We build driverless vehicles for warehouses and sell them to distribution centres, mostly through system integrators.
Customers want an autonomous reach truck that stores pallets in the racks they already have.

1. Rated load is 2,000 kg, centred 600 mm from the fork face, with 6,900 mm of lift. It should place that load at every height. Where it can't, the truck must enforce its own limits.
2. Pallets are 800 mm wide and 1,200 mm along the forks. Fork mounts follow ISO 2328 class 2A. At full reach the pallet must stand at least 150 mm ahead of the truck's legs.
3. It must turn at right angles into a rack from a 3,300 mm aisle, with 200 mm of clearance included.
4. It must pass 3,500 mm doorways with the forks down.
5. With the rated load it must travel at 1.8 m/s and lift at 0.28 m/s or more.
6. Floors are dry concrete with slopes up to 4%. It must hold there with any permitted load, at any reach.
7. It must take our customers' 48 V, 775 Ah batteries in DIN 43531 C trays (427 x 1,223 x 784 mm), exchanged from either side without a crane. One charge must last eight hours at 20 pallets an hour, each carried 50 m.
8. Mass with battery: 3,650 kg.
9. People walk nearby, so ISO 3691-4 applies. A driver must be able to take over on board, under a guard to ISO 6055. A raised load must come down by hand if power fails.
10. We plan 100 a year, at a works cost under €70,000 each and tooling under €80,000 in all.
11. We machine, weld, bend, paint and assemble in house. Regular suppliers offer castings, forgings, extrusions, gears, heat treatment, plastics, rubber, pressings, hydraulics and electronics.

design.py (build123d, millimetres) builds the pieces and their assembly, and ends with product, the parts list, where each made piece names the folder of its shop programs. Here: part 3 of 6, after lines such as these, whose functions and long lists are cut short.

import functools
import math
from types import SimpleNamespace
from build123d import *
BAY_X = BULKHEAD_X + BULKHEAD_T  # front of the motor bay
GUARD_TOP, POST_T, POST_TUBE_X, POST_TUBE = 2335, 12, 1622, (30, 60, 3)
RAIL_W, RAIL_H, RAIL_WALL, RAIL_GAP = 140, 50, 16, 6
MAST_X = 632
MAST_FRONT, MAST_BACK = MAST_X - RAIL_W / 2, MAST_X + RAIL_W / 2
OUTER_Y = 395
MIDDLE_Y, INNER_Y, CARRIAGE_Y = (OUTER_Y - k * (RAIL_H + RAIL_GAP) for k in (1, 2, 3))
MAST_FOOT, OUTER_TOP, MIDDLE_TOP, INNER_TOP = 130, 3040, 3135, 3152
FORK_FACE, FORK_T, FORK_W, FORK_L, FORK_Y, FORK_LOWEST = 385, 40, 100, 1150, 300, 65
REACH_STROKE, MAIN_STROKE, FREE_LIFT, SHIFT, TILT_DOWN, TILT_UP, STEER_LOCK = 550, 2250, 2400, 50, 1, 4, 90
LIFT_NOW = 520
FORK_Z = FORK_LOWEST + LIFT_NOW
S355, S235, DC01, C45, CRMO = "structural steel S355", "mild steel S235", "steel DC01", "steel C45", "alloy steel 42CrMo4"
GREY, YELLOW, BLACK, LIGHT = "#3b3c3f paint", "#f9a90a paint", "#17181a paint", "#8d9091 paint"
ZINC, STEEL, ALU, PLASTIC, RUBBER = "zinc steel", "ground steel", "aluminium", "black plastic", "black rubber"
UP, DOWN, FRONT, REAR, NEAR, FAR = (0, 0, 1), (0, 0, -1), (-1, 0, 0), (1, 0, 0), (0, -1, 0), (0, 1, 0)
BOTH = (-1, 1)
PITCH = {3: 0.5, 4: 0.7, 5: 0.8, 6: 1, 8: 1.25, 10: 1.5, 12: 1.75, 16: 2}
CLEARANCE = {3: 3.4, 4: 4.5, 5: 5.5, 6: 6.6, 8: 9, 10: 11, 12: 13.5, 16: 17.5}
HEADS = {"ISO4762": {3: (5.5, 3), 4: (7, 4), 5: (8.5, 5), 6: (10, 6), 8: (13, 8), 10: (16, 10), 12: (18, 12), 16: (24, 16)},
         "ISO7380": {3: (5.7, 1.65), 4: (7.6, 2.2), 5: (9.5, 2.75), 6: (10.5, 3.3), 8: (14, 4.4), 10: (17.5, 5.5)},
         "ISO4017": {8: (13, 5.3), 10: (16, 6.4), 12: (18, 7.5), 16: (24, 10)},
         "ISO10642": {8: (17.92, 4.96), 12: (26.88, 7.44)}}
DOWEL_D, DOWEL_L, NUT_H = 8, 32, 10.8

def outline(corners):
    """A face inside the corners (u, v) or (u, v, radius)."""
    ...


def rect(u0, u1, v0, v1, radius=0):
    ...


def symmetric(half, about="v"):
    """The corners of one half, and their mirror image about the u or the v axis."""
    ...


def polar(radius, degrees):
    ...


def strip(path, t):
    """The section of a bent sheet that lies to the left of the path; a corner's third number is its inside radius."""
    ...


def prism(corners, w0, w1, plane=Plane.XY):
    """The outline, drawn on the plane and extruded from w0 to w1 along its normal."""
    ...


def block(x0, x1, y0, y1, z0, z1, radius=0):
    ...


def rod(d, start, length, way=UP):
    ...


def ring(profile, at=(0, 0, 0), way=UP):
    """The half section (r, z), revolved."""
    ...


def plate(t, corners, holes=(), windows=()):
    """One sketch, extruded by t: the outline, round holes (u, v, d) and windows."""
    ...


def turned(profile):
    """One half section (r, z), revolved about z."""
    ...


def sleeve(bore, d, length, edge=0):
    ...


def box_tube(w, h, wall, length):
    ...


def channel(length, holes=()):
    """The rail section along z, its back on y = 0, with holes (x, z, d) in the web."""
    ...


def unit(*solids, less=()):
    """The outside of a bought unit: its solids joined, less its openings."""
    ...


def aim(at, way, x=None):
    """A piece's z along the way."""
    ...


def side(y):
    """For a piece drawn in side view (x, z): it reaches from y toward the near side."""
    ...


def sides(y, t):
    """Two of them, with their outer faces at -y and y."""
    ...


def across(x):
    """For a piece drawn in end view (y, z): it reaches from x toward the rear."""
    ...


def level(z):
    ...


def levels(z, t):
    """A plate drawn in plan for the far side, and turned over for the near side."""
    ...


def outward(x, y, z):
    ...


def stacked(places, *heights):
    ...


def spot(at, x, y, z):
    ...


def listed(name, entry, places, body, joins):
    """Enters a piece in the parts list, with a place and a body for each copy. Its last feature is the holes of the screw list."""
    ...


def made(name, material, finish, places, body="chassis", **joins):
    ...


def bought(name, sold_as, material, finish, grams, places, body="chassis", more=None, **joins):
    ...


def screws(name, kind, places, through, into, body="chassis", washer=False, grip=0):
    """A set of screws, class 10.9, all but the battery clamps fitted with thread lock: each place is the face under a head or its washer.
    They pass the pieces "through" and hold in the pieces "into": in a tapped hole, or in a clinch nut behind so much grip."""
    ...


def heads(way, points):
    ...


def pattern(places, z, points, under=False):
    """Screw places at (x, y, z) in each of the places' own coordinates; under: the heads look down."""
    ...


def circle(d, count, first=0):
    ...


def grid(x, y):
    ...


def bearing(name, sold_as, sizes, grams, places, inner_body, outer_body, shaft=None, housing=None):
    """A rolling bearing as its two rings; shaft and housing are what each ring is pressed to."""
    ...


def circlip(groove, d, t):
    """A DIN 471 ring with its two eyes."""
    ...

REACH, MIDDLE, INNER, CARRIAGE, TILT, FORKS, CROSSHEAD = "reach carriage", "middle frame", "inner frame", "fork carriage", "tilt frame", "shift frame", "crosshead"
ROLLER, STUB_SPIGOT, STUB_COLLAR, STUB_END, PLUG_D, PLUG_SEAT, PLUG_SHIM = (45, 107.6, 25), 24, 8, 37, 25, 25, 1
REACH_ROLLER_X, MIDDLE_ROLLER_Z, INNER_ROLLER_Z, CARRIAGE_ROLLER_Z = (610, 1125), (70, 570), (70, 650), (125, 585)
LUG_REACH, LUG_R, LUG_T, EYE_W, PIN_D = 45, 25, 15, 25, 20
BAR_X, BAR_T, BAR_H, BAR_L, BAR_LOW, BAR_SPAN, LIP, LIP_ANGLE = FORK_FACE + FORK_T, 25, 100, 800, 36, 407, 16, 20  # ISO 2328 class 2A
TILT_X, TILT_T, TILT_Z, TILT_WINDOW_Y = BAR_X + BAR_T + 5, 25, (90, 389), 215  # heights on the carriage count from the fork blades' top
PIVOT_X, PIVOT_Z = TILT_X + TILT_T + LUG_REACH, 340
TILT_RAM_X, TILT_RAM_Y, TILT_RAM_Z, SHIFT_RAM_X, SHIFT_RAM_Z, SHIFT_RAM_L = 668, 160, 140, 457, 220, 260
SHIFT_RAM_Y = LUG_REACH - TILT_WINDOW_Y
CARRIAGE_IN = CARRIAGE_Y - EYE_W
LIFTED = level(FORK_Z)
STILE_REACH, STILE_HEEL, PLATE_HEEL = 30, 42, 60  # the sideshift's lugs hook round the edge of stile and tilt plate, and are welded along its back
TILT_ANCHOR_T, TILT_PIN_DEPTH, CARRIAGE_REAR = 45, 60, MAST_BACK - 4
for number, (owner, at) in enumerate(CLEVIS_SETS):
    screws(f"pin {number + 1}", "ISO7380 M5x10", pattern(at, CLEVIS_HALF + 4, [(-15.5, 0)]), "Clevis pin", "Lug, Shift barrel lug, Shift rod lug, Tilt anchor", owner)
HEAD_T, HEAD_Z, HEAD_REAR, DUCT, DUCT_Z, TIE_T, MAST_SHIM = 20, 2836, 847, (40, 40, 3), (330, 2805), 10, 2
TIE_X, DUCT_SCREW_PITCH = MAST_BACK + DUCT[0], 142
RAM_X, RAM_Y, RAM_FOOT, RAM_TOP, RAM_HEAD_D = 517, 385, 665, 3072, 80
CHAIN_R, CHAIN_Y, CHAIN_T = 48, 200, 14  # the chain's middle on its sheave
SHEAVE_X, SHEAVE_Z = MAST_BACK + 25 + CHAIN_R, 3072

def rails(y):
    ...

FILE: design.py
@made("Ram foot", S355, GREY, levels(RAM_FOOT - 20, 20), REACH, weld="Outer rail")
def make_ram_foot():
    return plate(20, [(RAM_X - 32, RAM_Y - 34, 20), (MAST_FRONT, RAM_Y - 34), (MAST_FRONT, OUTER_Y), (620, OUTER_Y), (620, RAM_Y + 34, 8), (RAM_X - 32, RAM_Y + 34, 20)])


@made("Ram gusset", S355, GREY, sides(RAM_Y - 18, 12), REACH, weld="Outer rail, Ram foot")
def make_ram_gusset():
    return plate(12, [(RAM_X - 20, RAM_FOOT - 20), (RAM_X - 20, RAM_FOOT - 30), (MAST_FRONT - 10, 545), (MAST_FRONT, 545), (MAST_FRONT, RAM_FOOT - 20)])


STAY_Z, STAY_T, STAY_Y = 2978, 20, OUTER_Y + HEAD_T + 24


@made("Ram stay", S355, GREY, levels(STAY_Z, STAY_T), REACH)
def make_ram_stay():
    y, r = OUTER_Y + HEAD_T, RAM_HEAD_D / 2 + 7  # a closed eye halves the ram's buckling length
    corners = [(RAM_X - r, RAM_Y - r, r), (MAST_FRONT - 1, RAM_Y - r, 42), (MAST_FRONT - 1, y), (630, y), (630, STAY_Y, 6), (RAM_X - r, STAY_Y, 52)]
    return plate(STAY_T, corners, holes=[(RAM_X, RAM_Y, RAM_HEAD_D + 1)])


screws("duct screws", "ISO7380 M3x6", [at for k in range(11) for at in outward(MAST_BACK + 10, OUTER_Y - 4, 1220 + DUCT_SCREW_PITCH * k)], "", "Mast duct", REACH)  # for the hoses' ties
screws("head screws", "ISO7380 M6x12", [at for x in (784, 802) for at in outward(x, OUTER_Y + HEAD_T, 3017)], "", "Head plate", REACH)  # they close the threads for a height switch
screws("ram stays", "ISO10642 M8x40", [at for x in (582, 610) for at in outward(x, STAY_Y, STAY_Z + STAY_T / 2)], "Ram stay", "Head plate", REACH)

# ---------------------------------------------------------------- middle mast frame
CROSS_T, SPACER_T, HOOD_T, HOOD_REAR, CHEEK_T, HANGER_T, BRACKET_T, FOOT_PLATE_T = 12, 20, 15, 850, 25, 25, 40, 15
HOOD_X = MAST_BACK + SPACER_T
MIDDLE_TIE_Z, UNDERRUN = 300, 10  # once the main chains have stretched so far, the inner frame's chain lugs land on the tie's horns
SHEAVE_BEARING, SHEAVE_W, SHEAVE_COLLAR, SHEAVE_RIM = (35, 62, 36), 38, 6, 56
CHAIN_TRACK, CHAIN_W = SHEAVE_BEARING[2] / 2, 24
# Beside each chain's sheave a pulley turns by itself, with all its hoses and leads on one pitch radius, so that none slides
HOSE_R, AUX_D, LIFT_D, MAIN_D, LEAD_D = 50, 10, 16, 20, 8  # pitch radius; outsides of the DN 5, DN 10 and DN 12 hoses and of the carriage's lead
PULLEY_AT, PULLEY_HUB, PULLEY_BORE, PULLEY_BOSS, PULLEY_PLAY, PULLEY_WASHER_T = SHEAVE_COLLAR + 40, 45, 20, 40, 0.4, 1
HOSE_GROOVES, LIFT_GROOVES = ((8, AUX_D), (21, AUX_D)), ((11.5, LIFT_D), (36.5, LIFT_D), (57, LEAD_D))  # each one's middle from the pulley's face, and what lies in it
WIRE_X, WIRE_Y = 770, 140  # where the draw wires of the two lift stages run
HANGER_Y = CHAIN_Y + CHAIN_TRACK + SHEAVE_COLLAR


@made("Middle rail", S355, GREY, rails(MIDDLE_Y), MIDDLE)
def make_middle_rail():
    return channel(MIDDLE_TOP - MAST_FOOT, [(0, z, STUB_SPIGOT) for z in MIDDLE_ROLLER_Z])


@made("Middle spacer", S355, GREY, [Pos(0, s * (MIDDLE_Y - RAIL_H / 2), MIDDLE_TIE_Z) * across(MAST_BACK) for s in BOTH], MIDDLE, weld="Middle rail")
def make_middle_spacer():
    return plate(SPACER_T, rect(-20, 20, 0, 120))


@made("Middle tie", S355, GREY, level(MIDDLE_TIE_Z) * across(HOOD_X), MIDDLE, weld="Middle spacer")
def make_middle_tie():
    top = CHAIN_LUG_Z - UNDERRUN - MIDDLE_TIE_Z  # the horns stand each side of a chain anchor's screw
    horns = [corner for y in (CHAIN_Y + 26, CHAIN_Y - 26) for corner in ((y + 12, 120, 5), (y + 12, top), (y - 12, top), (y - 12, 120, 5))]
    return plate(CROSS_T, symmetric([(MIDDLE_Y - 12, 0, 4), (MIDDLE_Y - 12, 120, 4), *horns]))


@made("Hood", S355, GREY, side(MIDDLE_Y + CHEEK_T), MIDDLE, weld="Hood cheek")
def make_hood():
    half = MIDDLE_Y + CHEEK_T  # it lies close over the main sheaves, and keeps chains and hoses in their tracks
    with BuildPart() as part:
        add(plate(2 * half, strip([(HOOD_REAR, 3050), (HOOD_REAR, MIDDLE_TOP + HOOD_T, 34), (HOOD_X, MIDDLE_TOP + HOOD_T)], HOOD_T)))
        add(rod(16, (WIRE_X, MIDDLE_TOP, half), HOOD_T, FAR), mode=Mode.SUBTRACT)
    return part.part


@made("Hood cheek", S355, GREY, sides(MIDDLE_Y + CHEEK_T, CHEEK_T), MIDDLE, weld="Middle rail")
def make_hood_cheek():
    # Its upper edge runs on to the hood's rear wall
    return plate(CHEEK_T, [(580, 3050, 4), (765, 3050, 10), (790, 3072, 10), (HOOD_REAR - HOOD_T, 3072), (HOOD_REAR - HOOD_T, MIDDLE_TOP, 34), (580, MIDDLE_TOP)])


@made("Head rib", S355, GREY, outward(622, OUTER_Y + HEAD_T, 3080) + outward(755, MIDDLE_Y + CHEEK_T, 3093), [REACH, REACH, MIDDLE, MIDDLE], weld="Head plate, Hood cheek")
def make_head_rib():
    return plate(12, rect(-9, 9, -40, 40, 3))


@made("Sheave hanger", S355, GREY, sides(HANGER_Y + HANGER_T, HANGER_T), MIDDLE, weld="Hood")
def make_sheave_hanger():
    rear = HOOD_REAR - HOOD_T
    corners = [(SHEAVE_X - 45, MIDDLE_TOP), (SHEAVE_X - 45, SHEAVE_Z - 40, 36), (SHEAVE_X + 20, SHEAVE_Z - 40, 36), (rear, SHEAVE_Z - 18), (rear, MIDDLE_TOP, 34)]
    return plate(HANGER_T, corners, holes=[(SHEAVE_X, SHEAVE_Z, STUB_SPIGOT)])


@made("Hood gusset", S355, GREY, [Pos(0, s * (MIDDLE_Y + HANGER_Y + HANGER_T) / 2, MIDDLE_TOP) * across(SHEAVE_X - 45) for s in BOTH], MIDDLE, weld="Hood, Hood cheek, Sheave hanger")
def make_hood_gusset():
    half = (MIDDLE_Y - HANGER_Y - HANGER_T) / 2
    return plate(HANGER_T, rect(-half, half, -70, 0))


@made("Ram bracket", S355, GREY, levels(RAM_TOP, BRACKET_T), MIDDLE, weld="Middle rail")
def make_ram_bracket():
    inner = MIDDLE_Y - RAIL_H + 2
    return plate(BRACKET_T, [(MAST_FRONT, inner), (MAST_FRONT, RAM_Y + 35, 8), (RAM_X - 35, RAM_Y + 35, 20), (RAM_X - 35, RAM_Y - 30, 20), (516, RAM_Y - 38, 6), (516, inner, 10)])


@made("Bracket gusset", S355, GREY, sides(MIDDLE_Y - 4, 20), MIDDLE, weld="Middle rail, Ram bracket")
def make_bracket_gusset():
    return plate(20, [(518, RAM_TOP), (518, RAM_TOP - 15), (MAST_FRONT - 12, 2930), (MAST_FRONT, 2930), (MAST_FRONT, RAM_TOP)])


screws("hood bolts", "ISO4762 M12x20", outward(720, MIDDLE_Y + CHEEK_T, 3083) + outward(786, MIDDLE_Y + CHEEK_T, 3104), "", "Hood cheek", MIDDLE)  # they close the threads for lifting eyes

# ---------------------------------------------------------------- inner mast frame
FREE_RAM_X, FREE_RAM_FOOT, FREE_RAM_OD, CLAMP_Z, CHAIN_LUG_Z = 640, MAST_FOOT + 20, 80, 1280, 470
CROSSHEAD_Z, CROSSHEAD_SIZE, CROSSHEAD_HALF, CROSSHEAD_LOW, CROSSHEAD_TOP, KEEPER_T = 1700 + LIFT_NOW / 2, 70, 44, -40, 60, 8
FREE_CHAIN_Y = CROSSHEAD_HALF + SHEAVE_COLLAR + CHAIN_TRACK
WIRE_ARM_Z = MIDDLE_TOP + HOOD_T + 2 * UNDERRUN  # clear of the hood with the frame on its lower stop


@made("Inner rail", S355, GREY, rails(INNER_Y), INNER)
def make_inner_rail():
    return channel(INNER_TOP - MAST_FOOT, [(0, z, STUB_SPIGOT) for z in INNER_ROLLER_Z])


@made("Inner foot plate", S355, GREY, across(MAST_BACK), INNER, weld="Inner rail")
def make_inner_foot_plate():
    return plate(FOOT_PLATE_T, rect(8 - INNER_Y, INNER_Y - 8, MAST_FOOT, 540, 4))


@made("Inner tie", S355, GREY, [level(z) * across(MAST_BACK) for z in (1255, INNER_TOP - 90)], INNER, weld="Inner rail")
def make_inner_tie():
    return plate(CROSS_T, symmetric([(INNER_Y - 8, 0, 4), (INNER_Y - 8, 90, 4), (28, 90, 6), (28, 90 + WIRE_ARM_Z - INNER_TOP)]))


@made("Wire arm", S235, GREY, level(WIRE_ARM_Z), INNER)
def make_wire_arm():
    return plate(4, symmetric([(MAST_BACK, 25, 3), (WIRE_X + 12, 10, 8)], "u"))  # it takes the main stage's draw wire


# Chains can't push: if the forks rest on a rack while the mast lowers, the upper rollers of carriage and inner frame meet these blocks and stay in their rails.
OVERRUN, OVERRUN_T, OVERRUN_H = 12, 25, 36
OVERRUN_SETS = [(INNER, "Inner rail", INNER_Y, FORK_LOWEST + FREE_LIFT + CARRIAGE_ROLLER_Z[1]), (MIDDLE, "Middle rail", MIDDLE_Y, MAST_FOOT + MAIN_STROKE + INNER_ROLLER_Z[1])]
OVERRUN_STOPS = {body: [at * Rot(180, 0, 0) for at in outward(MAST_X, y - RAIL_WALL, z + ROLLER[1] / 2 + OVERRUN + OVERRUN_H / 2)] for body, _, y, z in OVERRUN_SETS}


@made("Overrun stop", S355, GREY, OVERRUN_STOPS[INNER] + OVERRUN_STOPS[MIDDLE], [INNER, INNER, MIDDLE, MIDDLE])
def make_overrun_stop():
    return plate(OVERRUN_T, rect(-50, 50, -OVERRUN_H / 2, OVERRUN_H / 2, 3))


for owner, rail, _, _ in OVERRUN_SETS:
    screws(f"stops on {rail}", "ISO10642 M12x40", pattern(OVERRUN_STOPS[owner], OVERRUN_T, [(-28, 0), (28, 0)]), "Overrun stop", rail, owner)
screws("wire arm", "ISO7380 M6x16", heads(UP, [(MAST_BACK + CROSS_T / 2, s * 15, WIRE_ARM_Z + 4) for s in BOTH]), "Wire arm", "Inner tie", INNER)


@made("Free ram seat", S355, GREY, level(MAST_FOOT), INNER, weld="Inner foot plate")
def make_free_ram_seat():
    return plate(20, symmetric([(FREE_RAM_X - 45, 62, 20), (MAST_BACK, 62)], "u"))


@made("Seat gusset", S355, GREY, sides(55, 12), INNER, weld="Inner foot plate, Free ram seat")
def make_seat_gusset():
    return plate(12, [(618, FREE_RAM_FOOT), (MAST_BACK, FREE_RAM_FOOT), (MAST_BACK, 480), (MAST_BACK - 12, 480), (618, FREE_RAM_FOOT + 12)])


@made("Free ram yoke", S355, GREY, level(CLAMP_Z), INNER, weld="Inner tie")
def make_free_ram_yoke():
    holes = [(FREE_RAM_X, 0, FREE_RAM_OD + 1), *((FREE_RAM_X + CHAIN_R, s * FREE_CHAIN_Y, CLEARANCE[12]) for s in BOTH)]
    return plate(20, symmetric([(FREE_RAM_X - 49, 49, 48), (FREE_RAM_X + 16, 49, 5), (FREE_RAM_X + 16, 84, 10), (MAST_BACK, 84)], "u"), holes=holes)


CHAIN_LUG = (20, 40, 76)


@made("Chain lug", S355, GREY, [aim((MAST_BACK + FOOT_PLATE_T + CHAIN_LUG[0] / 2, s * CHAIN_Y + CHAIN_LUG[2] / 2, CHAIN_LUG_Z + CHAIN_LUG[1] / 2), NEAR) for s in BOTH], INNER)
def make_chain_lug():
    return plate(CHAIN_LUG[2], rect(-CHAIN_LUG[0] / 2, CHAIN_LUG[0] / 2, -CHAIN_LUG[1] / 2, CHAIN_LUG[1] / 2))


@made("Crosshead", S355, GREY, aim((FREE_RAM_X, CROSSHEAD_HALF, CROSSHEAD_Z), NEAR), CROSSHEAD)
def make_crosshead():
    half = CROSSHEAD_SIZE / 2
    with BuildPart() as part:
        add(plate(2 * CROSSHEAD_HALF, rect(-half, half, CROSSHEAD_LOW, CROSSHEAD_TOP), holes=[(0, 0, STUB_SPIGOT)]))
        add(rod(CLEARANCE[16], (0, CROSSHEAD_LOW, CROSSHEAD_HALF), CROSSHEAD_TOP - CROSSHEAD_LOW, FAR), mode=Mode.SUBTRACT)
    return part.part


KEEPER = Pos(FREE_RAM_X, 0, CROSSHEAD_Z + CROSSHEAD_TOP)


@made("Chain keeper", S355, GREY, KEEPER, CROSSHEAD)
def make_chain_keeper():
    half = CROSSHEAD_HALF + PULLEY_AT + HOSE_GROOVES[-1][0] + AUX_D / 2  # over the hoses too
    return plate(KEEPER_T, rect(-CROSSHEAD_SIZE / 2, CROSSHEAD_SIZE / 2, -half, half, 8))


SHEAVE_STUBS = [at * Rot(180, 0, 0) for at in outward(SHEAVE_X, HANGER_Y, SHEAVE_Z)] + outward(FREE_RAM_X, CROSSHEAD_HALF, CROSSHEAD_Z)
SHEAVE_CARRIERS, SHEAVES = [MIDDLE, MIDDLE, CROSSHEAD, CROSSHEAD], ["near main sheave", "far main sheave", "near free sheave", "far free sheave"]


@made("Sheave stub", S355, "oiled steel", SHEAVE_STUBS, SHEAVE_CARRIERS, weld="Sheave hanger, Crosshead")
def make_sheave_stub():
    r, s, groove = SHEAVE_BEARING[0] / 2, STUB_SPIGOT / 2 - 0.1, SHEAVE_COLLAR + SHEAVE_BEARING[2]
    journal, clip = PULLEY_BORE / 2 - 0.08, PULLEY_AT + PULLEY_HUB + PULLEY_PLAY + PULLEY_WASHER_T
    return turned([(0, -18), (s - 1, -18), (s, -17), (s, 0), (22, 0), (22, SHEAVE_COLLAR), (r, SHEAVE_COLLAR), (r, groove), (r - 1, groove), (r - 1, groove + 1.6),
                   (r, groove + 1.6), (r, PULLEY_AT - 0.5), (r - 0.5, PULLEY_AT), (journal, PULLEY_AT), (journal, clip), (9.5, clip), (9.5, clip + 1.3),
                   (journal, clip + 1.3), (journal, clip + 3.5), (journal - 0.5, clip + 4), (0, clip + 4)])


@made("Sheave", C45, "blackened steel", stacked(SHEAVE_STUBS, SHEAVE_COLLAR), SHEAVES)
def make_sheave():
    seat, deep = SHEAVE_BEARING[1] / 2 - SEAT_GRIP, SHEAVE_BEARING[2]
    floor, a, b = CHAIN_R - CHAIN_T / 2, CHAIN_TRACK - CHAIN_W / 2, CHAIN_TRACK + CHAIN_W / 2
    return turned([(28, -3), (SHEAVE_RIM, -3), (SHEAVE_RIM, a), (floor, a), (floor, b), (SHEAVE_RIM, b), (SHEAVE_RIM, SHEAVE_W), (seat + 1, SHEAVE_W), (seat, deep), (seat, 0), (28, 0)])


bearing("Sheave bearing", "sealed double-row roller bearing for sheaves SL04 5007, static 90 kN", SHEAVE_BEARING, 450, stacked(SHEAVE_STUBS, SHEAVE_COLLAR), SHEAVE_CARRIERS, SHEAVES, housing="Sheave")


@bought("Circlip 35", "shaft circlip DIN 471 35 x 1.5", "spring steel", "blackened steel", 4, stacked(SHEAVE_STUBS, SHEAVE_COLLAR + SHEAVE_BEARING[2] + 0.05), SHEAVE_CARRIERS, {"flexible": True})
def make_circlip_35():
    return circlip(33, 42, 1.5)


PULLEY_SEATS, PULLEYS = stacked(SHEAVE_STUBS, PULLEY_AT), [name.replace("sheave", "pulley") for name in SHEAVES]


def pulley_section(grooves):
    """A pulley's half section before its grooves are cut."""
    width, r, boss = grooves[-1][0] + grooves[-1][1] / 2 + 3, PULLEY_BORE / 2, PULLEY_BOSS / 2
    return [(r, 0.5), (r + 0.5, 0), (SHEAVE_RIM, 0), (SHEAVE_RIM, width), (boss, width), (boss, PULLEY_HUB), (r, PULLEY_HUB)]


def pulley(grooves):
    with BuildPart() as part:
        with BuildSketch(Plane.XZ):
            add(outline(pulley_section(grooves)))
            for z, d in grooves:
                with Locations((HOSE_R + d / 2, z)):
                    SlotOverall(2 * d, d + 1, mode=Mode.SUBTRACT)
        revolve(axis=Axis.Z)
    return part.part


@made("Hose pulley", "acetal (POM)", PLASTIC, PULLEY_SEATS[:1] + PULLEY_SEATS[2:], PULLEYS[:1] + PULLEYS[2:])
def make_hose_pulley():
    return pulley(HOSE_GROOVES)


@made("Lift pulley", "acetal (POM)", PLASTIC, PULLEY_SEATS[1], PULLEYS[1])
def make_lift_pulley():
    return pulley(LIFT_GROOVES)


@bought("Pulley washer", "shim ring DIN 988 20 x 28 x 1", "steel", STEEL, 2, stacked(PULLEY_SEATS, PULLEY_HUB + PULLEY_PLAY), SHEAVE_CARRIERS)
def make_pulley_washer():
    return sleeve(PULLEY_BORE, 28, PULLEY_WASHER_T)


# Both ends of every run over a pulley are held, by a clamp or by the hose's own fitting, with 1% of stretch to keep it taut
HOSE_CLAMP_H, HOSE_CLAMP_L, LEAD_OFFSET, HOSE_TIE_T, HOSE_TIE_Z, JUNCTION_H = 27, 30, 11, 6, (555, 680), 50
HOSE_TIE_BACK = MAST_BACK + HOSE_TIE_T
MAIN_HOSE_Y, MAIN_LIFT_Y = ([HANGER_Y - PULLEY_AT - z for z, _ in grooves] for grooves in (HOSE_GROOVES, LIFT_GROOVES))
FREE_HOSE_Y = [CROSSHEAD_HALF + PULLEY_AT + z for z, _ in HOSE_GROOVES]
CARRIAGE_TIE_X, CARRIAGE_TIE_T, CARRIAGE_CLAMP_Z = 560, 15, 355
# Each station's piece, body, face, height and way, and the places across it of the hoses' clamp and of the lead.
AT_MAIN, AT_FREE = (sum(MAIN_HOSE_Y) / 2, MAIN_LIFT_Y[2] - 3), (sum(FREE_HOSE_Y) / 2 - 3, FREE_HOSE_Y[1])
HOSE_STATIONS = [("Head beam", REACH, HEAD_REAR - 12, 2937, FRONT, *AT_MAIN), ("Hose tie", INNER, HOSE_TIE_BACK, HOSE_TIE_Z[1] - 18, REAR, *AT_MAIN),
                 ("Inner tie", INNER, MAST_BACK, CLAMP_Z + 48, FRONT, *AT_FREE), ("Carriage tie", CARRIAGE, CARRIAGE_TIE_X + CARRIAGE_TIE_T, FORK_Z + CARRIAGE_CLAMP_Z, REAR, *AT_FREE)]
HOSE_CLAMPS = [aim((x, -y, z), way) for _, _, x, z, way, y, _ in HOSE_STATIONS]
LEAD_CLAMPS = [aim((x, y - LEAD_OFFSET, z), way) for _, _, x, z, way, _, y in HOSE_STATIONS]
LIFT_CLAMP = aim((HOSE_STATIONS[0][2], sum(MAIN_LIFT_Y[:2]) / 2, HOSE_STATIONS[0][3]), FRONT)
JUNCTION = aim((HOSE_TIE_BACK, LIFT_CLAMP.position.Y, HOSE_TIE_Z[0] + JUNCTION_H / 2), REAR)
HOSE_CLAMP_WAYS, LIFT_CLAMP_WAYS = (-10, 10), (14.5, -14.5)


def hose_clamp(ends, d, ways):
    """Both halves and the cover plate as one"""
    half = HOSE_CLAMP_L / 2
    return unit(block(*ends, -half, half, 0, HOSE_CLAMP_H, 2), less=[rod(d, (x, -half, HOSE_CLAMP_H / 2), HOSE_CLAMP_L, FAR) for x in ways])


@bought("Hose clamp", "twin hose clamp DIN 3015-3 for 10 mm, with cover plate", "PA6", PLASTIC, 40, HOSE_CLAMPS, [station[1] for station in HOSE_STATIONS])
def make_hose_clamp():
    return hose_clamp((-18, 18), AUX_D, HOSE_CLAMP_WAYS)


@bought("Lift clamp", "twin hose clamp DIN 3015-3 for 16 mm, with cover plate", "PA6", PLASTIC, 60, LIFT_CLAMP, REACH)
def make_lift_clamp():
    return unit(hose_clamp((-26.5, 26.5), LIFT_D, LIFT_CLAMP_WAYS), block(-26, 26, -14, 14, HOSE_CLAMP_H, HOSE_CLAMP_H + 3, 2))


@bought("Lead clamp", "one-bolt cable clamp DIN 3015-1 for 8 mm, with cover plate", "PA6", PLASTIC, 30, LEAD_CLAMPS, [station[1] for station in HOSE_STATIONS])
def make_lead_clamp():
    return hose_clamp((-9, 19), LEAD_D, [LEAD_OFFSET])


@made("Hose tie", S355, GREY, across(MAST_BACK), INNER, weld="Inner rail")
def make_hose_tie():
    return plate(HOSE_TIE_T, rect(8 - INNER_Y, INNER_Y - 8, *HOSE_TIE_Z, 4))


@bought("Hose junction", "junction block, 250 bar: two ports for DN 10 hose into one for DN 12", "steel", ZINC, 480, JUNCTION, INNER)
def make_hose_junction():
    return unit(block(-26, 26, -JUNCTION_H / 2, JUNCTION_H / 2, 0, 30, 2), less=[rod(11, (x, -17, 24), 6) for x in (-15, 15)])


for (seat, owner, *_), *pair in zip(HOSE_STATIONS, HOSE_CLAMPS, LEAD_CLAMPS):
    screws(f"clamps on {seat}", "ISO7380 M6x35", pattern(pair, HOSE_CLAMP_H, [(0, 0)]), "Hose clamp, Lead clamp", seat, owner)
screws("lift clamp", "ISO7380 M8x40", pattern(LIFT_CLAMP, HOSE_CLAMP_H + 3, [(0, 0)]), "Lift clamp", "Head beam", REACH)
screws("hose junction", "ISO4762 M6x30", pattern(JUNCTION, 24, [(-15, -17), (15, -17)]), "Hose junction", "Hose tie", INNER)
ANCHOR_H, CARRIAGE_ANCHOR_Z, STUD_ABOVE, STUD_BELOW, STUD_HEAD = 60, 225, 100, 48, 36
ANCHOR_SETS = [(REACH, SHEAVE_X + CHAIN_R, CHAIN_Y, HEAD_Z + 20, 20, "Head shelf"), (INNER, SHEAVE_X - CHAIN_R, CHAIN_Y, CHAIN_LUG_Z + CHAIN_LUG[1], CHAIN_LUG[1], "Chain lug"),
               (INNER, FREE_RAM_X + CHAIN_R, FREE_CHAIN_Y, CLAMP_Z + 20, 20, "Free ram yoke"), (CARRIAGE, FREE_RAM_X - CHAIN_R, FREE_CHAIN_Y, FORK_Z + CARRIAGE_ANCHOR_Z, 25, "Carriage lug")]


# The fixed end of each chain is a threaded anchor between nuts: 89 of take-up, over 3% of the chain, which also evens out each pair.
ADJUSTED, BOLTED = ANCHOR_SETS[::2], ANCHOR_SETS[1::2]


def anchor_head(z0, z1):
    """A block that is slotted for the chain's plates."""
    return unit(prism([(-9, z0), (9, z0), (9, z1, 8), (-9, z1, 8)], -11, 11, Plane.XZ), less=[block(-9, 9, y, y + 4, z1 - 22, z1) for y in (-6, 2)])


@bought("Chain anchor", "anchor for leaf chain BL544, tapped M12", "steel", ZINC, 130, [Pos(x, s * y, z) for _, x, y, z, _, _ in BOLTED for s in BOTH], [a[0] for a in BOLTED for _ in BOTH])
def make_chain_anchor():
    return anchor_head(0, ANCHOR_H)


@bought("Chain adjuster", "threaded anchor for leaf chain BL544, M12 x 148, class 10.9", "steel", ZINC, 210, [Pos(x, s * y, z) for _, x, y, z, _, _ in ADJUSTED for s in BOTH],
        [a[0] for a in ADJUSTED for _ in BOTH], {"threads": [{"male": True, "d": 12, "pitch": PITCH[12], "from": [0, 0, STUD_ABOVE], "to": [0, 0, -STUD_BELOW]}]})
def make_chain_adjuster():
    return unit(anchor_head(STUD_ABOVE, STUD_ABOVE + STUD_HEAD), rod(12, (0, 0, -STUD_BELOW), STUD_BELOW + STUD_ABOVE))

@listed("Adjuster nut", {"bought": "ISO4032 M12"}, [Pos(x, s * y, z + w) for _, x, y, z, t, _ in ADJUSTED for s in BOTH for w in (0, -t - NUT_H, -t - 2 * NUT_H)],
        [a[0] for a in ADJUSTED for _ in range(6)], {})
def make_adjuster_nut():
    return plate(NUT_H, circle(HEADS["ISO4017"][12][0] / math.cos(math.pi / 6), 6), holes=[(0, 0, 12)])


for owner, x, y, z, t, seat in BOLTED:
    screws(f"anchors on {seat}", f"ISO4762 M12x{t + 20}", heads(DOWN, [(x, s * y, z - t) for s in BOTH]), seat, "Chain anchor", owner)
screws("chain keeper", "ISO7380 M8x20", pattern(KEEPER, KEEPER_T, [(0, -30), (0, 30)]), "Chain keeper", "Crosshead", CROSSHEAD)
screws("chain lugs", "ISO10642 M12x35", heads(FRONT, [(MAST_BACK, a + b, CHAIN_LUG_Z + 20) for a, b in grid(CHAIN_Y, 17)]), "Inner foot plate", "Chain lug", INNER)

# ---------------------------------------------------------------- lift rams: displacement type, fed at the head (inside
BASE_H, BASE_SPIGOT, PISTON_H, PISTON_NECK, COLLAR_H, GLAND_H, GLAND_SPIGOT, PORT_Z, PORT = 30, 10, 30, 10, 110, 25, 15, 35, (16, 1.5)
PISTON_Z, PISTON_GROOVE, GUIDE_T, GUIDE_W, PISTON_WAY_D, PISTON_SPIGOT = BASE_H + BASE_SPIGOT, (5, 25), 1.5, 19.7, 6, 6
PORT_FACE, PORT_SINK, PORT_SEAL_T, PORT_WAY, STUD_ROOM, ROD_LEAD = 26, 2, 1.5, 9, (18, 3), (1.5, 5)
RING_SEAT_W, RING_SEAT_H, RING_LEAD_L, RING_LEAD_ANGLE, RING_MOUTH_R, RING_BLEND_R = 2.4, 4, 1.8, 20, 0.2, 1  # the O-ring's seat, with a lead-in to ISO 3601-2
# Each honed tube runs on through its collar up to the gland, and its mouth is honed again after welding: the guide ring meets no joint.
# The middle frame guides the side rams' rods; the free ram's rod stands free, and a stop tube keeps its two guides apart.
STOP_TUBE_L, STOP_TUBE_D, STOP_TUBE_WAYS = 110, 67, [((x, y, 6), (x, y, 0)) for x, y in circle(60, 4, 45)]
SIDE_RAM = SimpleNamespace(rod=45, bore=50, od=60, bolt=12, spigot=20, screws=6, head=RAM_HEAD_D, stroke=MAIN_STROKE, stop=0, out=0, top=RAM_TOP - RAM_FOOT, fixed=REACH, moving=MIDDLE,
                           places=[Pos(RAM_X, s * RAM_Y, RAM_FOOT) * Rot(0, 0, s * 90) for s in BOTH])
FREE_RAM = SimpleNamespace(rod=63, bore=70, od=FREE_RAM_OD, bolt=16, spigot=25, screws=12, head=100, stroke=FREE_LIFT / 2, stop=STOP_TUBE_L, out=LIFT_NOW / 2, top=CROSSHEAD_Z + CROSSHEAD_LOW - FREE_RAM_FOOT,
                           fixed=INNER, moving=CROSSHEAD, places=[Pos(FREE_RAM_X, 0, FREE_RAM_FOOT) * Rot(0, 0, 90)])
for ram in (SIDE_RAM, FREE_RAM):
    ram.mouth = PISTON_Z + PISTON_H + ram.stroke + ram.stop + GLAND_SPIGOT  # top of the collar
    ram.barrel, ram.port_z = ram.mouth - GLAND_SPIGOT - BASE_H, ram.mouth - COLLAR_H + PORT_Z
    ram.neck, ram.ways = ram.bolt, circle(ram.bore - 16, 3)  # the neck's radius, and the oil ways round it
    ram.rod_z = PISTON_Z + PISTON_H + PISTON_NECK + ram.out
    ram.ports = [at * aim((ram.head / 2 - PORT_SINK + PORT_SEAL_T, 0, ram.port_z), REAR, DOWN) for at in ram.places]


def ram_base(ram):
    r, s, floor = ram.od / 2, ram.bore / 2 - 0.1, PISTON_Z - ram.bolt - 1
    return turned([(0, 0), (r - 2, 0), (r, 2), (r, BASE_H), (s, BASE_H), (s, PISTON_Z - 1), (s - 1, PISTON_Z), (s - 3, PISTON_Z),
                   (s - 3, PISTON_Z - 2), (ram.neck, PISTON_Z - 2), (ram.neck, floor), (0, floor)])  # dished, so that the oil gets under the seated piston


def ram_barrel(ram):
    r, z = ram.od / 2, ram.port_z - BASE_H
    with BuildPart() as part:
        add(sleeve(ram.bore, ram.od, ram.barrel))
        add([rod(PORT_WAY, (0, 0, z), r, REAR), rod(STUD_ROOM[0], (r - STUD_ROOM[1], 0, z), r, REAR)], mode=Mode.SUBTRACT)
    return part.part


def ram_collar_section(ram, allowance=0):
    r, b, seat, tube_end = ram.head / 2, ram.bore / 2, ram.od / 2 + 0.1, COLLAR_H - GLAND_SPIGOT
    wall, floor, flare = b + RING_SEAT_W, COLLAR_H - RING_SEAT_H, RING_LEAD_L * math.tan(math.radians(RING_LEAD_ANGLE))
    return [(seat, 0), (r - 3, 0), (r, 3), (r, COLLAR_H), (wall + flare, COLLAR_H, RING_MOUTH_R), (wall, COLLAR_H - RING_LEAD_L, RING_BLEND_R), (wall, floor),
            (b - allowance, floor), (b - allowance, tube_end), (seat, tube_end)]


def ram_collar(ram):
    r = ram.head / 2
    with BuildPart() as part:
        add(turned(ram_collar_section(ram)))
        add([rod(PORT[0], (0, 0, PORT_Z), r, REAR), rod(PORT_FACE, (r - PORT_SINK, 0, PORT_Z), r, REAR)], mode=Mode.SUBTRACT)
    return part.part


def ram_gland(ram):
    r, a, s = ram.head / 2, ram.rod / 2 + 0.04, ram.bore / 2 - 0.03
    seal, wiper = ram.rod / 2 + 5, ram.rod / 2 + 4
    return turned([(a, -GLAND_SPIGOT), (s - 0.8, -GLAND_SPIGOT), (s, 2 - GLAND_SPIGOT), (s, 0), (r, 0), (r, GLAND_H - 1), (r - 1, GLAND_H), (wiper, GLAND_H),
                   (wiper, GLAND_H - 5), (a, GLAND_H - 5), (a, 12), (seal, 12), (seal, 4), (a, 4)])


def ram_piston(ram):
    r, floor, (a, b) = ram.bore / 2 - 0.6, ram.bore / 2 - GUIDE_T, PISTON_GROOVE
    s, neck, end = ram.spigot / 2 - 0.01, PISTON_H + PISTON_NECK, PISTON_H + PISTON_NECK + PISTON_SPIGOT
    with BuildPart() as part:
        add(turned([(0, 0), (r - 1, 0), (r, 1), (r, a), (floor, a), (floor, b), (r, b), (r, PISTON_H), (ram.neck, PISTON_H), (ram.neck, neck),
                    (s, neck), (s, end - 0.5), (s - 0.5, end), (0, end)]))
        with Locations(*ram.ways):
            Hole(PISTON_WAY_D / 2)  # the piston only guides and stops: the oil stands on both its sides and lifts the rod
    return part.part


def ram_rod(ram):
    """A recess centres the piston; the long chamfer leads the gland's seals on."""
    r, s, deep, length = ram.rod / 2, ram.spigot / 2, PISTON_SPIGOT + 1, ram.top - ram.rod_z
    point = deep + 0.6 * (s - ram.bolt / 2)
    return turned([(0, point), (ram.bolt / 2, point), (s, deep), (s, 0), (r, 0), (r, length - ROD_LEAD[1]), (r - ROD_LEAD[0], length), (0, length)])


def u_cup(d):
    r = d / 2
    return turned([(r - 0.5, 0), (r + 1, 0), (r + 2.5, 3.5), (r + 4, 0), (r + 5.5, 0), (r + 5.5, 2), (r + 5, 7.3), (r, 7.3), (r - 0.5, 2)])


def ram_pieces(name, ram):
    """Enters the pieces and screws of one size of ram."""
    def at(z):
        return stacked(ram.places, z)

    made(f"{name} barrel", S355, GREY, at(BASE_H), ram.fixed)(lambda: ram_barrel(ram))
    made(f"{name} base", S355, GREY, at(0), ram.fixed, weld=f"{name} barrel")(lambda: ram_base(ram))
    made(f"{name} collar", S355, GREY, at(ram.mouth - COLLAR_H), ram.fixed, weld=f"{name} barrel")(lambda: ram_collar(ram))
    made(f"{name} gland", "cast iron", GREY, at(ram.mouth), ram.fixed)(lambda: ram_gland(ram))
    made(f"{name} piston", "cast iron", "oiled steel", at(PISTON_Z + ram.out), ram.moving)(lambda: ram_piston(ram))
    made(f"{name} rod", "hardened shaft steel", "chrome", at(ram.rod_z), ram.moving)(lambda: ram_rod(ram))
    bought(f"{name} seal", f"hydraulic rod seal {ram.rod} x {ram.rod + 10} x 7.3 for a groove of 8, polyurethane u-cup, 400 bar", "TPU", "blue plastic", 6,
           at(ram.mouth + 4.35), ram.fixed)(lambda: u_cup(ram.rod))
    bought(f"{name} guide ring", f"split piston guide ring {ram.bore} x {ram.bore - 2 * GUIDE_T:g} x {GUIDE_W}", "acetal (POM)", "black plastic", 8, at(PISTON_Z + ram.out + PISTON_GROOVE[0]),
           ram.moving, {"flexible": True})(lambda: unit(sleeve(ram.bore - 2 * GUIDE_T, ram.bore - 0.1, GUIDE_W), less=[block(0, ram.bore, -1.5, 1.5, 0, GUIDE_W)]))
    bought(f"{name} wiper", f"rod wiper {ram.rod} x {ram.rod + 8} x 5, press-in", "TPU", "blue plastic", 5, at(ram.mouth + GLAND_H - 5), ram.fixed,
           press=f"{name} gland")(lambda: sleeve(ram.rod, ram.rod + 8, 5))
    bought(f"{name} O ring", f"O-ring {ram.bore} x 3", "rubber NBR", RUBBER, 2, at(ram.mouth - 2), ram.fixed)(lambda: unit(Solid.make_torus(ram.bore / 2 + 1.2, 1.5)))
    screws(f"{name} gland", "ISO4762 M6x35", pattern(ram.places, ram.mouth + GLAND_H, circle(ram.head - 12, ram.screws, 180 / ram.screws)), f"{name} gland", f"{name} collar", ram.fixed)
    screws(f"{name} piston", f"ISO4762 M{ram.bolt}x70", pattern(ram.places, PISTON_Z + ram.out, [(0, 0)], True), f"{name} piston", f"{name} rod", ram.moving)
    screws(f"{name} bleeder", "ISO4762 M8x8", [place * aim((ram.head / 2, 0, ram.mouth - 32), REAR) for place in ram.places], "", f"{name} collar", ram.fixed)  # fitted with sealant
    screws(f"{name} foot", "ISO4017 M10x30", pattern(ram.places, -20, [(0, 0)], True), "Ram foot, Free ram seat", f"{name} base", ram.fixed)


ram_pieces("Side ram", SIDE_RAM)
ram_pieces("Free ram", FREE_RAM)


@made("Stop tube", S355, "oiled steel", stacked(FREE_RAM.places, FREE_RAM.rod_z - PISTON_NECK), CROSSHEAD, glue="Free ram rod")
def make_stop_tube():
    """It stands on the piston, and retaining compound keeps it from floating up the rod."""
    with BuildPart() as part:
        add(sleeve(FREE_RAM.rod + 0.1, STOP_TUBE_D, STOP_TUBE_L))
        add([rod(PISTON_WAY_D, at, 6, way) for at, way in STOP_TUBE_WAYS], mode=Mode.SUBTRACT)
    return part.part


screws("ram tops", "ISO4017 M16x60", pattern(SIDE_RAM.places, SIDE_RAM.top + BRACKET_T, [(0, 0)]), "Ram bracket", "Side ram rod", MIDDLE)
screws("crosshead", "ISO4017 M16x140", pattern(KEEPER, KEEPER_T, [(0, 0)]), "Chain keeper, Crosshead", "Free ram rod", CROSSHEAD)
PIPE_D, PIPE_WALL, PIPE_R, ELBOW_Z, PIPE_PATH = 16, 2, 32, 16, [(0, 0), (0, 60), (66, 140), (66, 1760)]
CLAMP_H, PIPE_CLAMP_Z, UNION_L, UNION_SEAT = 32, (1200, 1900, 2600), 50, 14
PIPE_TURN = math.degrees(math.asin((spot(SIDE_RAM.ports[1], 0, 0, ELBOW_Z)[1] - OUTER_Y - CLAMP_H / 2) / PIPE_PATH[-1][0]))
PIPES = [aim(spot(at, 18, 0, ELBOW_Z), (*polar(1, 90 - s * PIPE_TURN), 0), (*polar(1, -s * PIPE_TURN), 0)) for s, at in zip(BOTH, SIDE_RAM.ports)]
PIPE_ENDS = [spot(at, *PIPE_PATH[-1], 0) for at in PIPES]
PIPE_CLAMPS = [at for z in PIPE_CLAMP_Z for at in outward(PIPE_ENDS[0][0], OUTER_Y + CLAMP_H / 2, z)]


@bought("Port seal", "bonded seal M16, 16.7 x 24 x 1.5, nitrile, 400 bar", "steel", ZINC, 2, stacked(SIDE_RAM.ports + FREE_RAM.ports, -PORT_SEAL_T), [REACH, REACH, INNER])
def make_port_seal():
    return sleeve(16.7, 24, PORT_SEAL_T)


@bought("Port elbow", "swivel elbow on a straight stud with hose-burst valve, M16 x 1.5 to 16 mm tube, 24 degree cone", "steel", ZINC, 160, SIDE_RAM.ports + FREE_RAM.ports, [REACH, REACH, INNER],
        {"threads": [{"male": True, "d": PORT[0], "pitch": PORT[1], "from": [0, 0, 0], "to": [0, 0, -12]}]})
def make_port_elbow():
    nut = prism([(y, ELBOW_Z + z) for y, z in circle(28, 6)], 16, 32, Plane.YZ)
    ways = [rod(9, (0, 0, -12), 12 + ELBOW_Z + 5), rod(8, (0, 0, ELBOW_Z), 20, REAR), rod(PIPE_D, (18, 0, ELBOW_Z), 14, REAR)]
    return unit(rod(PORT[0], (0, 0, 0), 12, DOWN), rod(24, (0, 0, 0), 1), prism(circle(28, 6), 1, 6), block(-10, 16, -10, 10, 6, 26, 4), nut, less=ways)


@made("Ram pipe", S235, GREY, PIPES, REACH, crimp="Port elbow, Pipe union")
def make_ram_pipe():
    with BuildPart() as part:
        with BuildLine():
            FilletPolyline(*PIPE_PATH, radius=PIPE_R)
        with BuildSketch(Plane.XZ):
            Circle(PIPE_D / 2)
            Circle(PIPE_D / 2 - PIPE_WALL, mode=Mode.SUBTRACT)
        sweep()
    return part.part


@bought("Pipe union", "straight union, 16 mm tube to hose, 24 degree cone", "steel", ZINC, 110, [Pos(*end) for end in PIPE_ENDS], REACH)
def make_pipe_union():
    low = UNION_SEAT - UNION_L
    return unit(rod(20, (0, 0, low), UNION_L), *(prism(circle(28, 6), z, z + 16) for z in (low, UNION_SEAT - 16)), less=[rod(9, (0, 0, low), UNION_L), rod(PIPE_D, (0, 0, 0), UNION_SEAT)])


@bought("Pipe clamp", "half of a one-bolt pipe clamp DIN 3015 for 16 mm tube", "aluminium", BLACK, 35, [at * Rot(turn, 0, 0) for turn in (180, 0) for at in PIPE_CLAMPS], REACH)
def make_pipe_clamp():
    return unit(block(-13, 25, -14, 14, 0, CLAMP_H / 2, 3), less=[rod(PIPE_D, (0, -14, 0), 28, FAR)])


screws("pipe clamps", "ISO7380 M6x45", pattern(PIPE_CLAMPS, CLAMP_H / 2, [(16, 0)]), "Pipe clamp", "Outer rail", REACH)  # each rail is drilled for either side
RAM_INLETS = [*(spot(at, PIPE_PATH[-1][0], PIPE_PATH[-1][1] - 3, 0) for at in PIPES), spot(FREE_RAM.ports[0], 29, 0, ELBOW_Z)]

# ---------------------------------------------------------------- fork carriage, tilt frame, shift frame and forks
CARRIAGE_FRONT, BLOCK_Y, BLOCK_W, BLOCK_BOLT, SHELF_T, TILT_HALF, RIB_Z = 535, 220, 80, 15, 30, 312, 166  # the blocks stand behind the forks
BAR_MID = BAR_LOW + BAR_SPAN / 2
FORK_MID, SHANK_TOP, LOAD_POST = FORK_Y - FORK_W / 2, 490, (40, 40, 3, 928)
LATCH_X, LATCH_D, LATCH_THREAD, LATCH_TRAVEL, HOOK_W, HOOK_H = 15, 12, (20, 1.5, 33), 12, 80, 34
NOTCH_W, NOTCH_DEPTH, NOTCH_Y, END_STOP_Y = 16, 13, (150, 185, 220, FORK_MID, 295), 360  # the forks stand 400, 470, 540 (EUR pallet), 600 or 690 over their outsides
FORK_UNIT = "forged fork arm ISO 2330, 100 x 40 x 1150, heat-treated boron steel, with class 2A hooks, drilled by its maker"
LATCH_UNIT, LATCH_BODIES, POST_FOOT_T = "index plunger M20x1.5, pin 12, travel 12, with rest position, spring 20 to 40 N", ["near fork latch", "far fork latch"], 12
FORK_PLACES = [Pos(0, s * FORK_MID, FORK_Z) for s in BOTH]
NIPPLE_X, NIPPLE_Y = 23, 14  # grease reaches the bare running faces of the tilt plate
SLIDE_PLAY = 1.5  # the shift frame hangs on the tilt plate's upper edge, which is milled after welding; the lower blocks stand off by so much
BLOCK_SECTION = [(0, -20), (4.5, -20), (4.5, 0), (TILT_T + 5.3, 0), (TILT_T + 5.3, -20), (50, -20), (50, 29), (0, 29)]


def over_and_under(at):
    """A place on the upper fork bar, and the same on the lower one."""
    middle = level(FORK_Z + BAR_MID)
    return [at, middle * Rot(180, 0, 0) * middle.inverse() * at]


@made("Carriage side", S355, GREY, [LIFTED * at for at in sides(CARRIAGE_Y, EYE_W)], CARRIAGE)
def make_carriage_side():
    corners = [(556, 60, 8), (CARRIAGE_REAR, 60, 4), (CARRIAGE_REAR, 220, 30), (690, 250, 30), (690, 635, 30), (560, 635, 8), (560, 405, 30), (PIVOT_X - 30, PIVOT_Z + 18, 25), (PIVOT_X - 30, PIVOT_Z - 25, 25),
               (CARRIAGE_FRONT - 5, 290, 10), (CARRIAGE_FRONT - 5, 195, 10), (556, 165, 10)]
    return plate(EYE_W, corners, holes=[(PIVOT_X, PIVOT_Z, PIN_D + 3), *((MAST_X, z, STUB_SPIGOT) for z in CARRIAGE_ROLLER_Z)])


@bought("Pivot bush", "wrapped bush 20 x 23 x 25, PTFE lined", "steel", "bronze", 19, outward(PIVOT_X, CARRIAGE_IN, FORK_Z + PIVOT_Z), CARRIAGE, press="Carriage side")
def make_pivot_bush():
    return sleeve(PIN_D, PIN_D + 3, EYE_W)


@made("Carriage front", S355, GREY, LIFTED * across(CARRIAGE_FRONT - 5), CARRIAGE, weld="Carriage side")
def make_carriage_front():
    return plate(25, rect(-CARRIAGE_IN, CARRIAGE_IN, 195, 310), holes=[(s * 125, 265, 36) for s in BOTH])


@made("Carriage tie", S355, GREY, LIFTED * across(CARRIAGE_TIE_X), CARRIAGE, weld="Carriage side")
def make_carriage_tie():
    y, foot = AT_FREE[0], CARRIAGE_CLAMP_Z - HOSE_CLAMP_L / 2  # two legs carry the hose clamps
    return plate(CARRIAGE_TIE_T, symmetric([(y - 20, 500, 10), (y - 20, foot, 4), (y + 20, foot, 4), (y + 20, 500, 10), (CARRIAGE_IN, 500), (CARRIAGE_IN, 620)]))


@made("Carriage lug", S355, GREY, [Pos(0, s * FREE_CHAIN_Y, FORK_Z + CARRIAGE_ANCHOR_Z - 25) for s in BOTH], CARRIAGE, weld="Carriage front")
def make_carriage_lug():
    return plate(25, symmetric([(CARRIAGE_FRONT + 20, 30), (612, 14, 10)], "u"))


@made("Tilt shelf", S355, GREY, level(FORK_Z + TILT_RAM_Z - LUG_REACH - SHELF_T), CARRIAGE, weld="Carriage side")
def make_tilt_shelf():
    rear = CARRIAGE_REAR  # it ties the sides together, and passes in front of the free ram
    return plate(SHELF_T, symmetric([(CARRIAGE_FRONT - 5, 110, 20), (556, CARRIAGE_IN), (rear, CARRIAGE_IN), (rear, TILT_RAM_Y - 35, 4), (635, TILT_RAM_Y - 35, 20), (586, 64, 40)], "u"))


def tilt_plate(stock=0):
    """Stock lies on its upper edge."""
    window = symmetric([(TILT_WINDOW_Y, RIB_Z + 20, 5), (TILT_WINDOW_Y, 310, 25)])
    return plate(TILT_T, rect(-TILT_HALF, TILT_HALF, TILT_Z[0] + SLIDE_PLAY, TILT_Z[1] + stock), windows=[window])


@made("Tilt plate", S355, GREY, LIFTED * across(TILT_X), TILT)
def make_tilt_plate():
    return tilt_plate()


@made("Tilt rib", S355, GREY, LIFTED * Pos(TILT_X + TILT_T, 0, RIB_Z), TILT, weld="Tilt plate")
def make_tilt_rib():
    return plate(20, symmetric([(0, TILT_HALF - 8), (15, TILT_HALF - 8, 4), (LUG_REACH, 220, 40)], "u"))


@made("Fork bar", S355, GREY, over_and_under(Pos(BAR_X, 0, FORK_Z + BAR_LOW + BAR_SPAN)), FORKS)
def make_fork_bar():
    bevel = (BAR_T - LIP) / math.tan(math.radians(LIP_ANGLE))
    with BuildPart() as part:
        add(prism([(0, -BAR_H), (BAR_T, -BAR_H), (BAR_T, -bevel), (LIP, 0), (0, 0)], -BAR_L / 2, BAR_L / 2, Plane.XZ))
        add([block(0, BAR_T, y - NOTCH_W / 2, y + NOTCH_W / 2, -NOTCH_DEPTH, 0) for y in LATCH_PLACES], mode=Mode.SUBTRACT)
    return part.part


LATCH_PLACES = [s * y for s in BOTH for y in NOTCH_Y]


@made("Shift stile", S355, GREY, [Pos(0, y, FORK_Z + BAR_LOW + BAR_H) * across(BAR_X) for y in (-FORK_Y, SHIFT_RAM_Y + SHIFT_RAM_L + STILE_REACH + 30, FORK_Y)], FORKS, weld="Fork bar")
def make_shift_stile():
    return plate(BAR_T, rect(-30, 30, 0, BAR_SPAN - 2 * BAR_H))


BLOCKS = [at for s in BOTH for at in over_and_under(Pos(BAR_X + BAR_T, s * BLOCK_Y, FORK_Z + TILT_Z[1]))]


@made("Bearing block", "phosphor bronze", "bronze", BLOCKS, FORKS)
def make_bearing_block():
    with BuildPart() as part:
        with BuildSketch(Plane.XZ):
            add(outline(BLOCK_SECTION))
        extrude(amount=BLOCK_W / 2, both=True)
        add(rod(6, (NIPPLE_X, NIPPLE_Y, 0), BLOCK_SECTION[-1][1]), mode=Mode.SUBTRACT)
    return part.part


@bought("Grease nipple", "grease nipple DIN 71412 A, M6 x 1", "steel", ZINC, 3, pattern(BLOCKS, BLOCK_SECTION[-1][1], [(NIPPLE_X, NIPPLE_Y)]), FORKS,
        {"threads": [{"male": True, "d": 6, "pitch": 1, "from": [0, 0, 0], "to": [0, 0, -6]}]})
def make_grease_nipple():
    return unit(ring([(0, -6), (3, -6), (3, 3), (2.2, 6), (3.25, 8), (2, 10), (0, 10)]), prism(circle(8, 6), 0, 3))


@bought("Fork", FORK_UNIT, "steel", "#2b2c2e paint", 45500, FORK_PLACES, FORKS)
def make_fork():
    tip, half = FORK_FACE - FORK_L, FORK_W / 2
    with BuildPart() as part:
        with BuildSketch(Plane.XZ):
            add(outline([(tip, 0, 4), (tip, -14, 4), (-200, -FORK_T), (BAR_X, -FORK_T, 30), (BAR_X, SHANK_TOP), (FORK_FACE, SHANK_TOP), (FORK_FACE, 0, 20)]))
        extrude(amount=half, both=True)
        add([prism([(tip - 4, s * (half - 26)), (tip + 104, s * (half + 1)), (tip - 4, s * (half + 1))], -FORK_T, 1) for s in BOTH], mode=Mode.SUBTRACT)  # lead-in
    return part.part


def hook(play):
    """A class 2 hook, drawn from the bar's front top edge; it stands off the bar by the play."""
    claw = LIP + 1 + 14 * math.tan(math.radians(LIP_ANGLE))
    return plate(HOOK_W, [(0, play), (LIP + 1, play), (claw, play - 14), (36, play - 14, 4), (32, HOOK_H, 5), (0, HOOK_H)])


HOOKS = [over_and_under(Pos(BAR_X, s * FORK_MID, FORK_Z + BAR_LOW + BAR_SPAN) * side(HOOK_W / 2)) for s in BOTH]


LATCHES = [Pos(BAR_X + LATCH_X, s * FORK_MID, FORK_Z + BAR_LOW + BAR_SPAN + HOOK_H) for s in BOTH]


@bought("Upper hook", FORK_UNIT, "steel", "#2b2c2e paint", 950, [pair[0] for pair in HOOKS], FORKS,
        {"threads": [{"male": False, "d": LATCH_THREAD[0], "pitch": LATCH_THREAD[1], "from": [LATCH_X, HOOK_H, HOOK_W / 2], "to": [LATCH_X, 0, HOOK_W / 2]}]})
def make_upper_hook():
    return unit(hook(0), less=[rod(LATCH_THREAD[0], (LATCH_X, -HOOK_H, HOOK_W / 2), 2 * HOOK_H, FAR)])


@bought("Lower hook", FORK_UNIT, "steel", "#2b2c2e paint", 1000, [pair[1] for pair in HOOKS[::-1]], FORKS)
def make_lower_hook():
    return hook(1.5)


@bought("Latch body", LATCH_UNIT, "steel", "blackened steel", 70, LATCHES, FORKS,
        {"threads": [{"male": True, "d": LATCH_THREAD[0], "pitch": LATCH_THREAD[1], "from": [0, 0, 0], "to": [0, 0, -LATCH_THREAD[2]]}]})
def make_latch_body():
    d, _, length = LATCH_THREAD
    return unit(rod(d, (0, 0, 0), length, DOWN), prism(circle(25.4, 6, 30), 0, 10), less=[rod(LATCH_D + 0.06, (0, 0, -length), length + 10), rod(14.06, (0, 0, -20), LATCH_TRAVEL + 3)])


@bought("Latch pin", LATCH_UNIT, "steel", "blackened steel", 65, LATCHES, LATCH_BODIES)
def make_latch_pin():
    r, tip = LATCH_D / 2, -LATCH_THREAD[2] - LATCH_TRAVEL
    return turned([(0, tip), (r - 1, tip), (r, tip + 1), (r, -20), (7, -20), (7, -17), (r, -17), (r, 10.3), (10, 10.3), (10, 22, 8), (18, 31, 4), (10, 42, 8), (0, 42)])


# Each post stands over its fork's inner edge, so that it passes the side rams at any spread, tilt and sideshift. Its y points outward.
POST_FEET = [Pos(FORK_FACE + FORK_T / 2, s * (FORK_MID + (LOAD_POST[1] - FORK_W) / 2), FORK_Z + SHANK_TOP) * Rot(0, 0, 90 - 90 * s) for s in BOTH]
POST_CAPS = [at * Pos(0, -LOAD_POST[1] / 2, POST_FOOT_T + LOAD_POST[3]) for at in POST_FEET]
FLAPS = [Pos(FORK_FACE, s * FORK_MID, FORK_Z) for s in BOTH]
# One camera watches the room over the load; the other hangs level with the blades and looks into the pallet's pockets
CAMERAS = [Pos(POST_CAPS[0].position) * level(6), Pos(BAR_X + LIP / 2, 0, FORK_Z + BAR_LOW) * Rot(180, 0, 0)]


@made("Post foot", S355, GREY, POST_FEET, FORKS)
def make_post_foot():
    return plate(POST_FOOT_T, rect(-FORK_T / 2, FORK_T / 2, -LOAD_POST[1] / 2, FORK_W - LOAD_POST[1] / 2, 4))


@made("Load post", S355, GREY, stacked(POST_FEET, POST_FOOT_T), FORKS, weld="Post foot")
def make_load_post():
    return box_tube(*LOAD_POST)


@made("Post cap", S355, GREY, POST_CAPS, FORKS, weld="Load post")
def make_post_cap():
    return plate(6, rect(-20, 20, -40, 40, 6))


POST_SCREW_Z, POST_SCREW_PITCH = 578, 243  # above the forks' heels; they hold the ties of the camera's lead
screws("load post ties", "ISO7380 M3x6", [at for k in range(4) for at in outward(FORK_FACE + FORK_T / 2, POST_FEET[1].position.Y + LOAD_POST[1] / 2, FORK_Z + POST_SCREW_Z + POST_SCREW_PITCH * k)],
       "", "Load post", FORKS)


@bought("Pallet camera", "pallet camera, time of flight, with its own pocket detection, CAN, 24 V 6 W", "aluminium", "#22303c paint", 300, CAMERAS, FORKS)
def make_pallet_camera():
    return unit(block(-20, 20, -38, 38, 0, 4, 5), block(-22, 20, -21, 21, 4, 64, 6), rod(26, (-22, 0, 40), 6, FRONT))


@bought("Pallet flap", "pallet contact flap with switch, 1 NC", "steel", "#1a1b22 paint", 1900, FLAPS, FORKS)
def make_pallet_flap():
    return unit(prism([(0, 23), (0, 290), (-42, 290, 6), (-71, 258, 6), (-71, 3, 4), (-20, 3)], -FORK_W / 2, FORK_W / 2, Plane.XZ), less=[block(-68, -28, -47, 47, 0, 250)])


CARRIAGE_VALVE, INCLINOMETER = aim((CARRIAGE_FRONT + 20, 0, FORK_Z + 272), REAR), aim((TILT_X + TILT_T, 0, FORK_Z + 145), REAR)
CARRIAGE_COILS = (-36, -12, 12, 36)


@bought("Carriage valve", "valve for tilt and sideshift, four solenoids 24 V 0.8 A", "aluminium", ALU, 1200, CARRIAGE_VALVE, CARRIAGE)
def make_carriage_valve():
    return unit(block(-48, 48, -32, 32, 0, 28, 3), *(rod(22, (x, 32, 14), 45, FAR) for x in CARRIAGE_COILS))


@bought("Inclinometer", "inclinometer, CAN, 24 V 1 W", "aluminium", "#e8741c plastic", 150, INCLINOMETER, TILT)
def make_inclinometer():
    return unit(block(-35, 35, -20, 20, 0, 4, 4), block(-20, 20, -20, 20, 4, 24, 4))


screws("bearing blocks", "ISO10642 M12x55", [at * aim((-BAR_T, y, BLOCK_BOLT), FRONT) for at in BLOCKS for y in (-28, 0, 28)], "Fork bar", "Bearing block", FORKS)
screws("fork stops", "ISO4762 M12x20", heads(FRONT, [(BAR_X, s * END_STOP_Y, FORK_Z + BAR_LOW + BAR_SPAN - BAR_H / 2) for s in BOTH]), "", "Fork bar", FORKS)  # their heads keep the forks on the bar
screws("load posts", "ISO4762 M10x30", pattern(POST_FEET, POST_FOOT_T, [(0, 36), (0, 66)]), "Post foot", "Fork", FORKS)
screws("pallet flaps", "ISO10642 M8x55", [at * aim((FORK_T, 0, z), REAR) for at in FLAPS for z in (170, 260)], "Fork", "Pallet flap", FORKS)
screws("camera", "ISO7380 M5x10", pattern(CAMERAS, 4, [(0, -29), (0, 29)]), "Pallet camera", "Post cap, Fork bar", FORKS)
screws("carriage valve", "ISO7380 M6x35", pattern(CARRIAGE_VALVE, -25, [(-30, 0), (30, 0)], True), "Carriage front", "Carriage valve", CARRIAGE)
screws("inclinometer", "ISO7380 M5x10", pattern(INCLINOMETER, 4, [(-28, 0), (28, 0)]), "Inclinometer", "Tilt plate", TILT)

# ---------------------------------------------------------------- draw-wire encoders and the red barrier straps
WIRE_ENCODERS = [aim((BAY_X, -205, 240), REAR, UP), aim((792, 0, HEAD_Z + 20), UP, FAR), aim((MAST_BACK, WIRE_Y, INNER_TOP - 45), FRONT, NEAR)]
STRAP_Y, STRAP_Z, STRAP_W, STRAP_X = 575, 1456, 50, (715, 1582)
STRAP_UNIT = "retracting barrier belt, 50 wide, with cassette and end receiver"
CASSETTES, RECEIVERS = ([Pos(x, s * STRAP_Y, STRAP_Z) * Rot(90 - s * 90, 0, 0) for s in BOTH] for x in STRAP_X[::-1])


@bought("Wire encoder", "draw-wire encoder, absolute, CAN, 24 V 2 W", "aluminium", ALU, 700, WIRE_ENCODERS, ["chassis", REACH, INNER])
def make_wire_encoder():
    return unit(block(-42, 42, -36, 36, 0, 4, 4), block(-27, 27, -36, 36, 4, 78, 8), rod(50, (0, 0, 78), 42))

@made("Strap arm", S355, GREY, levels(STRAP_Z - 10, 20), REACH, weld="Outer rail")
def make_strap_arm():
    return plate(20, rect(672, 700, OUTER_Y, STRAP_Y - 14))


@bought("Strap receiver", STRAP_UNIT, "stainless steel", "chrome", 250, RECEIVERS, REACH)
def make_strap_receiver():
    return unit(block(-56, 0, -14, 12, -58, 58, 9))


@bought("Strap cassette", STRAP_UNIT, "stainless steel", "chrome", 500, CASSETTES)
def make_strap_cassette():
    deep = POST_TUBE_X - STRAP_X[1]
    return unit(block(0, deep, -22, 22, -45, 60, 14), block(deep - 4, deep, -12, 12, -78, 78))


@bought("Strap end", STRAP_UNIT, "polyester webbing", "#d0161c plastic", 40, RECEIVERS, REACH)
def make_strap_end():
    return unit(block(0, STRAP_X[1] - STRAP_X[0] - 2, 0.05, 1.25, -STRAP_W / 2, STRAP_W / 2))


@bought("Strap root", STRAP_UNIT, "polyester webbing", "#d0161c plastic", 40, CASSETTES)
def make_strap_root():
    return unit(block(-REACH_STROKE - 60, 0, -1.25, -0.05, -STRAP_W / 2, STRAP_W / 2))
